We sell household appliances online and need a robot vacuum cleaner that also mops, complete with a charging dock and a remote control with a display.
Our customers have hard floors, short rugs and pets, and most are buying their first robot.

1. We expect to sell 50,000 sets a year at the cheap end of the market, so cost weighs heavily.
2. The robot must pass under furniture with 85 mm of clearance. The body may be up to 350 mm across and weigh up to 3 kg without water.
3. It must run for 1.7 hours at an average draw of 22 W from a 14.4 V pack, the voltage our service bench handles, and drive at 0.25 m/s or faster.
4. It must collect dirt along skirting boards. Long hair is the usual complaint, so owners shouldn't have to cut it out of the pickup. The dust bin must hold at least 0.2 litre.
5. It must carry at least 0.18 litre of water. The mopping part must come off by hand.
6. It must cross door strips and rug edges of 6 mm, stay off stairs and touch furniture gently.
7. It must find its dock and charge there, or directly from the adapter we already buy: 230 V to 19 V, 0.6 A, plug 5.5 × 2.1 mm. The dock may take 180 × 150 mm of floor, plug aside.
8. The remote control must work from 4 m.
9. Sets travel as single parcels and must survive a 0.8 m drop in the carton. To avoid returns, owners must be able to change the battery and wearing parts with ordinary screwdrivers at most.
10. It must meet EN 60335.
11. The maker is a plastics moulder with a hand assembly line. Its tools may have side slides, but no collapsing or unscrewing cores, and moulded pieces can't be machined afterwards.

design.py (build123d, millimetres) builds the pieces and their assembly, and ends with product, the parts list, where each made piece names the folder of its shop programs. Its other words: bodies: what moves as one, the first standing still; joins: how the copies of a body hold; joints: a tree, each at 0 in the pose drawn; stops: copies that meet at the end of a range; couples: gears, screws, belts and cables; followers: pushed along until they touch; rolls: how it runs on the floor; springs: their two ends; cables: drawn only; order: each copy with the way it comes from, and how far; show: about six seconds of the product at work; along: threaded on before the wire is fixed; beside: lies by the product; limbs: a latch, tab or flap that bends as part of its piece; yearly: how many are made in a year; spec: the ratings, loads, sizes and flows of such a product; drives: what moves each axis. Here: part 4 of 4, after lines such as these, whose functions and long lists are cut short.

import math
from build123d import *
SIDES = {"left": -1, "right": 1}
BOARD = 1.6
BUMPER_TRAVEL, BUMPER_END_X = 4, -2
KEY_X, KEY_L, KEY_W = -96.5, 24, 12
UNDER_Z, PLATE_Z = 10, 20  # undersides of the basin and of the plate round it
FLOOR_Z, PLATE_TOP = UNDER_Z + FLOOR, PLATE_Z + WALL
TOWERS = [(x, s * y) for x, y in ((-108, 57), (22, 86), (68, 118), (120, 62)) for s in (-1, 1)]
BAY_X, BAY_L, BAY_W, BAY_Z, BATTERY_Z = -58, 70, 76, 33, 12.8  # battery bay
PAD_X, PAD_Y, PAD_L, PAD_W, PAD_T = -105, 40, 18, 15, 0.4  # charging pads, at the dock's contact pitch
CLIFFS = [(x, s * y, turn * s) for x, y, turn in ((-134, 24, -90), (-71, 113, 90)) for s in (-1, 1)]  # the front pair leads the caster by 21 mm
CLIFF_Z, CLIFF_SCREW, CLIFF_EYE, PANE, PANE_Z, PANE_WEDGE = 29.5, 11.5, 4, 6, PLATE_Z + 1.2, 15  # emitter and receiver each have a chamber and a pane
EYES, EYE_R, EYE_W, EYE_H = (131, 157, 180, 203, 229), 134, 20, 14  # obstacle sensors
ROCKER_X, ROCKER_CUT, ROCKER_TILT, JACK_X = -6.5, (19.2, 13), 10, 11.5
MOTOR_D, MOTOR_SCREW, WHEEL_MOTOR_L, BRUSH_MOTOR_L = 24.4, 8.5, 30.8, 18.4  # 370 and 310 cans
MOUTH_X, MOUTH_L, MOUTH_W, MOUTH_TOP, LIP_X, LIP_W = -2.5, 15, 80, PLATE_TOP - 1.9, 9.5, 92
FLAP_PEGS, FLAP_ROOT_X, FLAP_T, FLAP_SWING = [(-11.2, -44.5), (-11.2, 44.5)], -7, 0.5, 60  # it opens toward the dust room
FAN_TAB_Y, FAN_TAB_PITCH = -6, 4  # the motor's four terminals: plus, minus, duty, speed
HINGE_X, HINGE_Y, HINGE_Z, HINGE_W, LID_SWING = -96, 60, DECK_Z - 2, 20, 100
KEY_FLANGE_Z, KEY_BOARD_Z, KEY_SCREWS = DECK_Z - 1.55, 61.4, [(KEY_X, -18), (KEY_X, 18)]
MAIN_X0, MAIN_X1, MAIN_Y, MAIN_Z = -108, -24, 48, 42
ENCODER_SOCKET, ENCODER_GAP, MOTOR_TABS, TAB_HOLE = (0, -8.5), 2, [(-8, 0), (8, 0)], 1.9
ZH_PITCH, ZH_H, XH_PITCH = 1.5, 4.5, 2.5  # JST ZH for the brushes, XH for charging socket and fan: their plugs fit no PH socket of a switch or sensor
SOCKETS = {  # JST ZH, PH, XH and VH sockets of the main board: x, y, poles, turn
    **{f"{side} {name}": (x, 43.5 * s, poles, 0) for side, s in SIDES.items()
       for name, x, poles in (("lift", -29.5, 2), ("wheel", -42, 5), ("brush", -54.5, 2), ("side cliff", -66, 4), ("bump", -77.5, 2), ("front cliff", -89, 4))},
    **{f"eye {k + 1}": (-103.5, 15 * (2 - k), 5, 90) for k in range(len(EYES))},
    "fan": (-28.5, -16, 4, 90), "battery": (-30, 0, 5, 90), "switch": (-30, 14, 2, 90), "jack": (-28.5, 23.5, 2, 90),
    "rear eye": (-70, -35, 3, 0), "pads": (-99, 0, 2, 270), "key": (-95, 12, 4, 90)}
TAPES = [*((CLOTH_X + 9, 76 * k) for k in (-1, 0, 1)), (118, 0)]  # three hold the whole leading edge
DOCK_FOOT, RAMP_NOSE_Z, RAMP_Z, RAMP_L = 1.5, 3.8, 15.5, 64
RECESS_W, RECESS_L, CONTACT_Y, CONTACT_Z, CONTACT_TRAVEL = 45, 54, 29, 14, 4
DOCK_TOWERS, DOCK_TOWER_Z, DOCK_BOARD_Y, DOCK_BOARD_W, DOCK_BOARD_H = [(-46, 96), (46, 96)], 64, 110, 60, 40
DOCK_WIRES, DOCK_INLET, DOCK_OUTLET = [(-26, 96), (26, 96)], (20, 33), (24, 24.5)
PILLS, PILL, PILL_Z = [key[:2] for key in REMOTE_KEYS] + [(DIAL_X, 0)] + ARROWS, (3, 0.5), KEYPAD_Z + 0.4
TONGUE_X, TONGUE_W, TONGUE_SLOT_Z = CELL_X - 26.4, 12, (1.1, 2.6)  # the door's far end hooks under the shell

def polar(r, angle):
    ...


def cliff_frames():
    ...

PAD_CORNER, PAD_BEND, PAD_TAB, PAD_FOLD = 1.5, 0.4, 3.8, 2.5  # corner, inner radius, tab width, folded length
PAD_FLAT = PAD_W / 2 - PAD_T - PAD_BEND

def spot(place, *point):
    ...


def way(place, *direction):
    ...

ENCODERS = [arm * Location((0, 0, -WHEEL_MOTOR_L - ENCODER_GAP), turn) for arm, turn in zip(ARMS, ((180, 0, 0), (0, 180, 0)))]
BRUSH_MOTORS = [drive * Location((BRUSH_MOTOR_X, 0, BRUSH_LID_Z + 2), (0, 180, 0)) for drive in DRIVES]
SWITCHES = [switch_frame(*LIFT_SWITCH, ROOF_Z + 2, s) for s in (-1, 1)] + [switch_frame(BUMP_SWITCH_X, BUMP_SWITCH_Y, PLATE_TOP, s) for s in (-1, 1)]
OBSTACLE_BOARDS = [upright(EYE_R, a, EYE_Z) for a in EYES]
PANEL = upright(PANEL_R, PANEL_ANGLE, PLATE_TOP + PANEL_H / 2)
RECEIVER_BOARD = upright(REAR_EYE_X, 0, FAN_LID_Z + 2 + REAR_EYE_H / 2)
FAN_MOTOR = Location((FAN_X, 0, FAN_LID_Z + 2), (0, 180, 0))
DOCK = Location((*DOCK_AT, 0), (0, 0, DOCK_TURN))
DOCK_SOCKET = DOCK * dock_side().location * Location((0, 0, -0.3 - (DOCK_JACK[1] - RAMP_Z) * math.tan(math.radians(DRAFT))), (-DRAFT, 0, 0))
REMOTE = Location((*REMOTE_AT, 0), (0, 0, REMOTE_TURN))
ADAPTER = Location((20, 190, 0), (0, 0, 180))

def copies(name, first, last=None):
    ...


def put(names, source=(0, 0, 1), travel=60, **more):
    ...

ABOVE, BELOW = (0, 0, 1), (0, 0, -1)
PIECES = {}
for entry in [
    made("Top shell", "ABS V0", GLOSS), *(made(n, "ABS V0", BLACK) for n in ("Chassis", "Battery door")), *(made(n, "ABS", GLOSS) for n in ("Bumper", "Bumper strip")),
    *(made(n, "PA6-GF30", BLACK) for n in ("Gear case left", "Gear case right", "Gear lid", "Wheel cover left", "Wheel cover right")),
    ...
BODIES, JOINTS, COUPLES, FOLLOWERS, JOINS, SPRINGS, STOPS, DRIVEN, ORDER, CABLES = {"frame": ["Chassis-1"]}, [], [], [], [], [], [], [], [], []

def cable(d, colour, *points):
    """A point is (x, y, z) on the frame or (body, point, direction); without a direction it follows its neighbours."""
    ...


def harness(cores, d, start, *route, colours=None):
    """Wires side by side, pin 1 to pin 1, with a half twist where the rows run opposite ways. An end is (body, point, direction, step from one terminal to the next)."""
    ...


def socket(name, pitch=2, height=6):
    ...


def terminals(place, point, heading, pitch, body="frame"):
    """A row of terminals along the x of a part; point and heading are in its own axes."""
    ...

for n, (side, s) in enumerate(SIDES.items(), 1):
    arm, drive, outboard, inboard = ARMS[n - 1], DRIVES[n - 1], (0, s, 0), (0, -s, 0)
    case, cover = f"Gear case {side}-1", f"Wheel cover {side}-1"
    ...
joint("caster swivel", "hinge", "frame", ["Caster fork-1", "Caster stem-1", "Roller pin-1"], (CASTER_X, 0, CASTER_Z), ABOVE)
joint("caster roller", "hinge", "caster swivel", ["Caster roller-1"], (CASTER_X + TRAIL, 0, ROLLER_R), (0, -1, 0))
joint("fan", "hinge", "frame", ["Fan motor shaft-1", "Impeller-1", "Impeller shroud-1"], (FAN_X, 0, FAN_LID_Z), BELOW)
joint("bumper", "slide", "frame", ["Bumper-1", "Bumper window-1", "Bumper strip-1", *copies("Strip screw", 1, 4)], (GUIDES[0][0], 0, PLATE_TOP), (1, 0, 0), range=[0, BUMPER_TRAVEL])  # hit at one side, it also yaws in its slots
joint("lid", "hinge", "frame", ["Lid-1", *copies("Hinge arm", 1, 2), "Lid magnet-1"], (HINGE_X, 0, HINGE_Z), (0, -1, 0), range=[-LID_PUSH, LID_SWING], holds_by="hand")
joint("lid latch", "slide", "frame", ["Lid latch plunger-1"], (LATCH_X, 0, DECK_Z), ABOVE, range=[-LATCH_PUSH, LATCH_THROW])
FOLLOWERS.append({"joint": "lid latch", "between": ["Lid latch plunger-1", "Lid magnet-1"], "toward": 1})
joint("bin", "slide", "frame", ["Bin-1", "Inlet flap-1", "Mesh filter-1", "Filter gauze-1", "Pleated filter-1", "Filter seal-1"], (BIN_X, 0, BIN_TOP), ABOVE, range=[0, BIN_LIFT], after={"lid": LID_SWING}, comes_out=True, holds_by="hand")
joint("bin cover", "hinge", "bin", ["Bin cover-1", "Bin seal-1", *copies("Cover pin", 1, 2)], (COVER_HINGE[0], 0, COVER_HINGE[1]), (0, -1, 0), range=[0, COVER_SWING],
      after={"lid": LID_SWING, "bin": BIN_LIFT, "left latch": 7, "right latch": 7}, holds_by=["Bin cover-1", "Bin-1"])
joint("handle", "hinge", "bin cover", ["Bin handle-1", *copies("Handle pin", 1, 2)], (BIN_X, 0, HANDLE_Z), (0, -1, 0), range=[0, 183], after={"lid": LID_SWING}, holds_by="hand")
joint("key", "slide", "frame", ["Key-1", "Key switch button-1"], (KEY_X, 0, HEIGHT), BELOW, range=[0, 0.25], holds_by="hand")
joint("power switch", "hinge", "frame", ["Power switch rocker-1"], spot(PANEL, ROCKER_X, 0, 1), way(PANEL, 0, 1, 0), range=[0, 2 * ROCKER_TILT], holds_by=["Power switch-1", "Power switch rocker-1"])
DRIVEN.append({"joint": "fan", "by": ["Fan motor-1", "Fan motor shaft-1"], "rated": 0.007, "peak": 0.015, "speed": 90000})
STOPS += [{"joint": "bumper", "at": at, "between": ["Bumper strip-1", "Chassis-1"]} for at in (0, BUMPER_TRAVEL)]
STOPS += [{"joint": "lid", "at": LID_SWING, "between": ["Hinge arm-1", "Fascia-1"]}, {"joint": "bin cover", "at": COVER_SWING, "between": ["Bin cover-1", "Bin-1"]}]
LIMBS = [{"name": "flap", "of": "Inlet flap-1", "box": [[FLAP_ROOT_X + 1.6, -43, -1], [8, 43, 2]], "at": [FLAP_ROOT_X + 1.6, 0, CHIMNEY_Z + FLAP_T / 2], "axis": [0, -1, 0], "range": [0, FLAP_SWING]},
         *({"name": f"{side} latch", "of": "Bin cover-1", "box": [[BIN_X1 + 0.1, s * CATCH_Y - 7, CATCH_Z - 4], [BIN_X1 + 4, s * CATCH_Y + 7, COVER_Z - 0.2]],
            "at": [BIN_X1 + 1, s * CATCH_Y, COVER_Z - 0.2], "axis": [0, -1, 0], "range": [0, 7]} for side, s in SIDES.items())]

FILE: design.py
JOINS += [
    ["Lid latch-1", "Top shell-1", "snap"], ["Lid magnet-1", "Lid-1", "glue"], ["Rear window-1", "Top shell-1", "glue"], ["Key switch-1", "Key board-1", "solder"], ["Bumper window-1", "Bumper-1", "glue"],
    ["Caster stem-1", "Caster fork-1", "press"], ["Roller pin-1", "Caster fork-1", "press"], ["Caster clip-1", "Chassis-1", "press"],
    ["Mouth seal-1", "Chassis-1", "glue"], ["Fan seal-1", "Fan duct-1", "glue"], ["Exhaust pad-1", "Fan volute-1", "glue"], ["Impeller-1", "Fan motor shaft-1", "press"], ["Impeller shroud-1", "Impeller-1", "weld"],
    ["Bin seal-1", "Bin cover-1", "glue"], ["Filter gauze-1", "Mesh filter-1", "weld"], ["Filter seal-1", "Pleated filter-1", "glue"], ["Inlet flap-1", "Bin-1", "press"], ["Power switch-1", "Side panel-1", "snap"],
    *([board, "Sensor rail-1", "glue"] for board in copies("Obstacle board", 1, len(EYES))), ["Receiver board-1", "Fan lid-1", "glue"],
    *([pane, "Chassis-1", "glue"] for pane in copies("Cliff window", 1, 2 * len(CLIFFS))), *(["Remote keypad-1", pill, "overmould"] for pill in copies("Carbon pill", 1, len(PILLS))),
    ["Tank lid-1", "Tank-1", "weld"], ["Tank plug-1", "Tank lid-1", "press"],
    *(join for k in range(1, 5) for join in ([f"Tank magnet-{k}", "Chassis-1", "glue"], [f"Tank magnet-{k + 4}", "Tank lid-1", "glue"], [f"Tank magnet-{k}", f"Tank magnet-{k + 4}", "magnet"])),
    *(join for k in range(1, len(TAPES) + 1) for join in ([f"Hook tape-{k}", "Tank-1", "glue"], [f"Loop tape-{k}", "Mop cloth-1", "sew"])),
    ["Dock window-1", "Dock cover-1", "glue"], *([foot, "Dock plate-1", "glue"] for foot in copies("Dock foot", 1, 4)),
    ["Adapter plug-1", "Charging socket-2", "press"],  # the socket's contact spring grips it
    ["Display bezel-1", "Remote top-1", "glue"], *([contact, "Remote board-1", "solder"] for contact in copies("Cell contact", 1, 4)),
    ["Cell spring-1", "Cell contact-3", "solder"], ["Cell spring-2", "Cell contact-2", "solder"]]

OUT = way(PANEL, 0, 0, 1)
IN = [-v for v in OUT]
PLUG_WAY = way(DOCK_SOCKET, 0, 0, 1)
ORDER += [
    {"group": "caster", "steps": [put("Caster fork-1"), put("Caster stem-1", BELOW, 40), put("Caster roller-1", BELOW, 20), put("Roller pin-1", (0, 1, 0), 35)]},
    {"group": "mouth", "steps": [put("Mouth-1"), put("Mouth lip-1")]},
    {"group": "side panel", "steps": [put("Side panel-1"), put(["Power switch-1", "Power switch rocker-1"], OUT, 30), put("Charging socket-1", OUT, 30), put("Socket nut-1", IN, 20)]},
    {"group": "impeller", "steps": [put("Impeller-1"), put("Impeller shroud-1", BELOW, 10)]},
    {"group": "fan top", "steps": [put("Fan lid-1"), put(["Fan motor-1", "Fan motor shaft-1"]), put(copies("Motor screw", 9, 10), BELOW, 15), put("@impeller", BELOW, 15)]},
    {"group": "blower", "steps": [put("Fan duct-1"), put(copies("Fan grommet", 1, 3), BELOW, 10), put("Fan volute-1"), put("@fan top"), put(copies("Fan screw", 1, 3)), put("Fan seal-1", (-1, 0, 0), 10), put("Exhaust pad-1", (1, 0, 0), 10), put("Receiver board-1")]},
    {"group": "lid with arms", "steps": [put("Lid-1"), put(copies("Hinge arm", 1, 2), BELOW, 10), put("Lid magnet-1", BELOW, 10)]},
    {"group": "key board", "steps": [put("Key board-1"), put(["Key switch-1", "Key switch button-1"])]},
    {"group": "bumper shell", "steps": [put("Bumper-1"), put("Bumper window-1", BELOW, 40)]},
    {"group": "sealed filter", "steps": [put("Pleated filter-1"), put("Filter seal-1", (1, 0, 0), 10)]},
    {"group": "first filter", "steps": [put("Mesh filter-1"), put("Filter gauze-1", (-1, 0, 0), 10)]},
    {"group": "sealed cover", "steps": [put("Bin cover-1"), put("Bin seal-1", BELOW, 25), put("Bin handle-1"), put("Handle pin-1", (0, -1, 0), 12), put("Handle pin-2", (0, 1, 0), 12)]},
    {"group": "dust bin", "steps": [put("Bin-1"), put("Inlet flap-1"), put("@sealed filter"), put("@first filter"), put("@sealed cover"), put("Cover pin-1", (0, -1, 0), 12), put("Cover pin-2", (0, 1, 0), 12)]},
    {"group": "top", "steps": [put("Top shell-1"), put(["Lid latch-1", "Lid latch plunger-1"]), put("Rear window-1", (1, 0, 0), 10), put("@key board", BELOW), put(copies("Key board screw", 1, 2), BELOW), put("Key-1"),
                                put("@dust bin"),
                                put("@lid with arms"), put("Fascia-1"), put(copies("Fascia screw", 1, 4), BELOW)]},
    {"group": "keypad", "steps": [put(copies("Carbon pill", 1, len(PILLS))), put("Remote keypad-1")]},
    {"group": "mop tank", "steps": [put("Tank-1"), put("Tank lid-1"), put(copies("Tank magnet", 5, 8)), put("Tank plug-1"), put(copies("Wick", 1, 2), BELOW),
                                     *(put([f"Hook tape-{k}", f"Loop tape-{k}"], BELOW) for k in range(1, len(TAPES) + 1)), put("Mop cloth-1", BELOW)]},
    {"group": "dock hood", "steps": [put("Dock cover-1"), put("Dock window-1", BELOW), put("Charging socket-2", PLUG_WAY, 20), put("Socket nut-2", [-v for v in PLUG_WAY], 12)]},
    {"group": "dock", "steps": [
        put("Dock base-1"), put(copies("Dock contact", 1, 2), BELOW), put(copies("Contact spring", 1, 2), BELOW), put("Beam baffle-1"), put("Dock screw-5"), put("Dock board-1"), put("@dock hood", travel=70),
        put(copies("Dock cover screw", 1, 2), BELOW, 80), put("Dock plate-1", BELOW), put(copies("Dock screw", 1, 4), BELOW), put(copies("Dock foot", 1, 4), BELOW), put("Adapter plug-1", PLUG_WAY, 15)]},
    {"group": "remote board", "steps": [put("Remote board-1"), put(copies("Cell contact", 1, 4), BELOW), put(copies("Cell spring", 1, 2), BELOW)]},
    {"group": "remote", "steps": [
        put("Remote top-1"), put("Display bezel-1"), put(copies("Arrow key", 1, 4), BELOW), put("@keypad", BELOW), put("Display-1", BELOW), put("@remote board", BELOW), put("Remote bottom-1", BELOW),
        put(copies("Remote screw", 1, 4), BELOW), put(copies("Cell", 1, 2), BELOW),
        {"put": ["Remote door-1"], "turn": {"at": spot(REMOTE, TONGUE_X, 0, 1.15), "axis": way(REMOTE, 0, 1, 0), "angle": 10}, "path": [way(REMOTE, 2.2, 0, -0.3), [0, 0, -20]]}, put("Remote door screw-1", BELOW)]},
    put("Chassis-1"), put(copies("Tank magnet", 1, 4), BELOW), put(copies("Charging pad", 1, 2), BELOW),
    put(copies("Cliff window", 1, 2 * len(CLIFFS))), put(copies("Cliff board", 1, 4)), put(copies("Cliff screw", 1, 4)),
    *(put([f"Microswitch-{k}", f"Microswitch lever-{k}"]) for k in (3, 4)),
    put("Caster clip-1"), put("@mouth", BELOW), put(copies("Mouth screw", 1, 5), BELOW), put("Mouth seal-1"), put("@side panel"),
    *(step for n, side in enumerate(SIDES, 1) for step in (
        put(f"@{side} wheel module", travel=80), put(f"Wheel cover {side}-1"), put(copies("Cover screw", 3 * n - 2, 3 * n)), put([f"Microswitch-{n}", f"Microswitch lever-{n}"]), put(f"Wheel spring-{n}"),
        put(f"@{side} brush drive"), put(copies("Brush drive screw", 2 * n - 1, 2 * n)))),
    put("@blower"), put(copies("Fan washer", 1, 3)), put(copies("Fan foot screw", 1, 3)),
    put("Bumper strip-1", BELOW), put(copies("Bumper spring", 1, 2)),
    put("Sensor rail-1"), put(copies("Rail screw", 1, 4)), put("@caster", BELOW), put(copies("Obstacle board", 1, len(EYES))), put("Main board-1"), put(copies("Main board screw", 1, 4)),
    put("@top", travel=70), put(copies("Shell screw", 1, len(TOWERS)), BELOW, 70), {"put": ["@bumper shell"], "path": [[0, 0, 3], [-170, 0, 0]]}, put(copies("Strip screw", 1, 4), BELOW),
    put("Battery-1", BELOW), put("Battery door-1", BELOW), put(copies("Door screw", 1, 2), BELOW),
    put(copies("Felt washer", 1, 2), BELOW), put("@left tufted brush", BELOW), put("@right tufted brush", BELOW), put(copies("Brush screw", 1, 2), BELOW), put("@mop tank", BELOW),
    put("@dock"), put("@remote"), put("Adapter-1")]

# Supply: pack 14.4 V, 3.0 Ah -> two 3 A contacts a pole -> 6.3 A fuse -> 10 A plug and power switch -> 14.4 V rail (2 A at work, 3.9 A with all four motors stalled).
# Logic: that rail or the adapter, through a diode each -> step-down 5 V, 0.6 A -> regulator 3.3 V, 0.2 A; on the dock the controller runs even with a flat pack.
# Charging: adapter 19 V, 0.6 A -> dock contacts and charging pads, or the side socket -> diodes -> 1 A fuse -> MAX1873T, which runs from the adapter and starts by itself:
# it takes 0.55 A at most, trickles a pack under 10 V, then holds 0.6 A and 16.8 V. The controller reads its current and the thermistor, and halts it when the pack is full or hot.
# Wheel motors (0.35 A, 1 A at stall): one DRV8870 bridge each, whose sense resistor sets that limit; their encoders take 3.3 V; both through the wheel harnesses.
# Brush motors (0.12 A, 0.4 A at stall): one low-side switch each, brush harnesses. The controller pulses these four motors to 12 V.
# Fan (1 A): its own driver; 14.4 V, duty and speed signal in the fan harness.
# Cliff and obstacle sensors, rear receiver, bump and lift switches, key: 3.3 V and controller inputs, one harness each. There are no brakes.
# Dock: adapter 19 V -> step-down 5 V -> infrared beams.
# Stop: the power switch cuts every drive; a dropped wheel or the key stops them through the controller.
# Each harness ends in a keyed plug; its wires are drawn up to the socket without it
for n, (side, s) in enumerate(SIDES.items(), 1):
    side_of = lambda *points: [(x, s * y, z) for x, y, z in points]
    cliff = lambda k: terminals(cliff_frames()[k] * Rot(0, 0, 90), (0, 0, CLIFF_Z + BOARD + 3), BELOW, -1)
    switch = lambda k, pitch: terminals(SWITCHES[k], (-2.54, -4, 2.9 + 0.6 * s), (0, 0, -s), pitch)  # COM, under the lever's hinge, and NO in the middle
    harness(5, 1, socket(f"{side} wheel"), *side_of((-42, 52, 58), (-42, 68, 51)), terminals(ENCODERS[n - 1], (*ENCODER_SOCKET, BOARD + 6), BELOW, 2, f"{side} arm"))
    harness(2, 1, socket(f"{side} lift"), *side_of((-31, 52, 58), (-31, 85, 62), (-27, 108, 66)), switch(n - 1, -5.08))
    harness(2, 1, socket(f"{side} brush", ZH_PITCH, ZH_H), *side_of((-56, 50, 62)), terminals(BRUSH_MOTORS[n - 1], (0, 0, -BRUSH_MOTOR_L - 2.5), ABOVE, 2 * s * MOTOR_TABS[1][0]))  # opposite polarities: the brushes turn against each other
    harness(4, 0.8, socket(f"{side} side cliff"), *side_of((-71, 52, 58), (-75, 76, 58), (-72, 105, 47)), cliff(n + 1))
    harness(4, 0.8, socket(f"{side} front cliff"), *side_of((-99, 41, 60), (-116, 34, 52), (-130, 26, 47)), cliff(n - 1))
    harness(2, 1, socket(f"{side} bump"), *side_of((-87, 46, 58), (-102, 46.5, 52), (-112, 47, 39), (-122, 45, 33)), switch(n + 1, 5.08))
    cable(1.2, "red" if s > 0 else "black", ("frame", (SOCKETS["pads"][0], s, MAIN_Z - 6), BELOW), *side_of((-99.5, 7, 31.5), (-102, 24, 30)), ("frame", (PAD_X, s * (PAD_Y - PAD_FLAT + PAD_FOLD / 2), FLOOR_Z + PAD_T), BELOW))
    in_dock = lambda *points: [spot(DOCK, s * x, y, z) for x, y, z in points]
    cable(1.2, "red" if s > 0 else "black", (f"{side} contact", *in_dock((PAD_Y, CONTACT_Y + 4.7, CONTACT_Z - 6.7)), way(DOCK, 0, 1, -0.3)), *in_dock((PAD_Y - 2, 48, 5.5), (30, 82, 5.5), (*DOCK_WIRES[1], RAMP_Z - 1)),
          ("frame", *in_dock((DOCK_OUTLET[0], DOCK_BOARD_Y, DOCK_OUTLET[1])), way(DOCK, 0, 1, 0)))
for k, angle in enumerate(EYES):
    s = 1 if angle < 180 else -1
    route = [[(-110, 0, 56), (-121, 0, 49)], [(-107, 21, 56), (-111, 39, 49)], [(-102, 37, 56), (-96, 53, 48), (-83, 76, 45), (-80, 89, 45.5)]][abs(k - 2)]
    harness(5, 0.7, socket(f"eye {k + 1}"), *[(x, s * y, z) for x, y, z in route], terminals(OBSTACLE_BOARDS[k], (0, 0, -3), ABOVE, 1))
harness(4, 0.7, socket("key"), (-88, 13, 55), (-68, 15, 56), (-60, 8, 58), (-68, 0, 60), ("frame", (KEY_X + 9, 0, KEY_BOARD_Z - 1.5), (-1, 0, 0), (0, -1, 0)))
harness(5, 1.5, ("frame", (-42, 11.5, BATTERY_Z + 20), (-1, 0, 1), (0, -1.6, 0)), (-54, 11.5, 37.5), (-66, 11.5, 37.5), *[(x - 73, y + 3, 37.5) for x, y in (polar(8.5, a) for a in range(90, 271, 45))], (-64, -5, 38),
        ("frame", (SOCKETS["battery"][0] - 9, 0, MAIN_Z - 3.3), (1, 0, 0), (0, 2.5, 0)), colours=["black", "black", "yellow", "red", "red"])  # long enough to take the pack out and unplug it
ROUND_THE_BIN = [(-33, 30, 60), (-32, 44, 62), (-26, 60, 62), (-20, 74, 61), (0, 78, 61), (48, 78, 61)]
harness(4, 1, socket("fan", XH_PITCH), *[(x, -y, z) for x, y, z in ROUND_THE_BIN], (78, -76, 61), (98, -48, 62), (110, -24, 66), terminals(FAN_MOTOR, (0, FAN_TAB_Y - 0.8, -13), (0, 1, 0), -FAN_TAB_PITCH),
        colours=["red", "black", "yellow", "green"])
harness(3, 0.7, socket("rear eye"), (-62, -35, 57), *[(x, -y, z - 2) for x, y, z in ROUND_THE_BIN[1:]], (78, -76, 59), (102, -48, 60), (126, -20, 60), (128.5, -6, 59.5), terminals(RECEIVER_BOARD, (0, 0, -3), ABOVE, 1))
harness(2, 1.8, socket("switch", 3.96), (-31, 18, 61), *ROUND_THE_BIN, (68, 76, 54), (80, 69, 38), terminals(PANEL, (ROCKER_X + 3.5, 0, -19.5), ABOVE, -7))
harness(2, 1.2, socket("jack", XH_PITCH), *[(x, y, z - 2) for x, y, z in ROUND_THE_BIN], (68, 81, 47), (79, 86, 35.5), terminals(PANEL, (JACK_X, 0, -13), ABOVE, -4.5))
harness(2, 1.2, terminals(DOCK_SOCKET, (0, 0, -13), BELOW, 4.5), *[spot(DOCK, *p) for p in ((56, 87.5, 25), (42, 86, 29), (24, 92, 33))], terminals(DOCK, (DOCK_INLET[0], DOCK_BOARD_Y - 6, DOCK_INLET[1]), (0, 1, 0), 2))
LEAD_LOOP = [(-217, 82, 21), (-201, 82, 25), (-196, 88, 33), (-206, 94, 37), (-216, 88, 28), (-213, 79, 13), (-197, 78, 2.5)]
LEAD_ON_FLOOR = [(-172, 86), (-150, 150), (-80, 168), (20, 162), (130, 136), (216, 102), (269, 56), (290, 0), (264, -22), (241, 10), (216, 79), (160, 150), (105, 186)]
cable(2, "black", ("frame", spot(DOCK_SOCKET, 0, 0, 32), PLUG_WAY), *LEAD_LOOP, *[(x, y, 1.1) for x, y in LEAD_ON_FLOOR], ("frame", spot(ADAPTER, -40, 0, 13), way(ADAPTER, 1, 0, 0)))


product = {
    "name": "Robot vacuum cleaner with mop, dock and remote control",
    "yearly": 50000,
    "pieces": PIECES,
    "bodies": BODIES,
    "joins": JOINS,
    "joints": JOINTS,
    "stops": STOPS,
    "couples": COUPLES,
    "followers": FOLLOWERS,
    "springs": SPRINGS,
    "drives": DRIVEN,
    "rolls": {"along": [-1, 0, 0], "wheels": [["left wheel", "Tyre-1"], ["right wheel", "Tyre-2"], ["caster roller", "Caster roller-1"]]},
    "beside": ["Dock base-1", "Remote bottom-1", "Adapter-1"],
    "limbs": LIMBS,
    "spec": {"grams": 2500,  # an estimate for the dry robot alone; dock, remote control and adapter add about 320 g
             "volts": 14.4, "watts": 22, "run_hours": 1.7,
             "flows": [{"of": "air", "in": [MOUTH_X, 0, UNDER_Z], "out": [143, 24.5, 46], "open": {"flap": FLAP_SWING}}]},
    "cables": CABLES,
    "order": ORDER,
    "show": [
        {"move": {"roll": -60, "left brush": 360, "right brush": 360, "fan": 1440}, "seconds": 1.5},
        {"move": {"roll": 0, "left brush": 720, "right brush": 720, "fan": 2880}, "seconds": 1.5},
        {"move": {"bumper": BUMPER_TRAVEL}, "seconds": 0.3}, {"move": {"bumper": 0}, "seconds": 0.3},
        {"move": {"lid": LID_SWING}, "seconds": 1}, {"move": {"handle": 90}, "seconds": 0.5}, {"move": {"bin": 55}, "seconds": 1}],
}
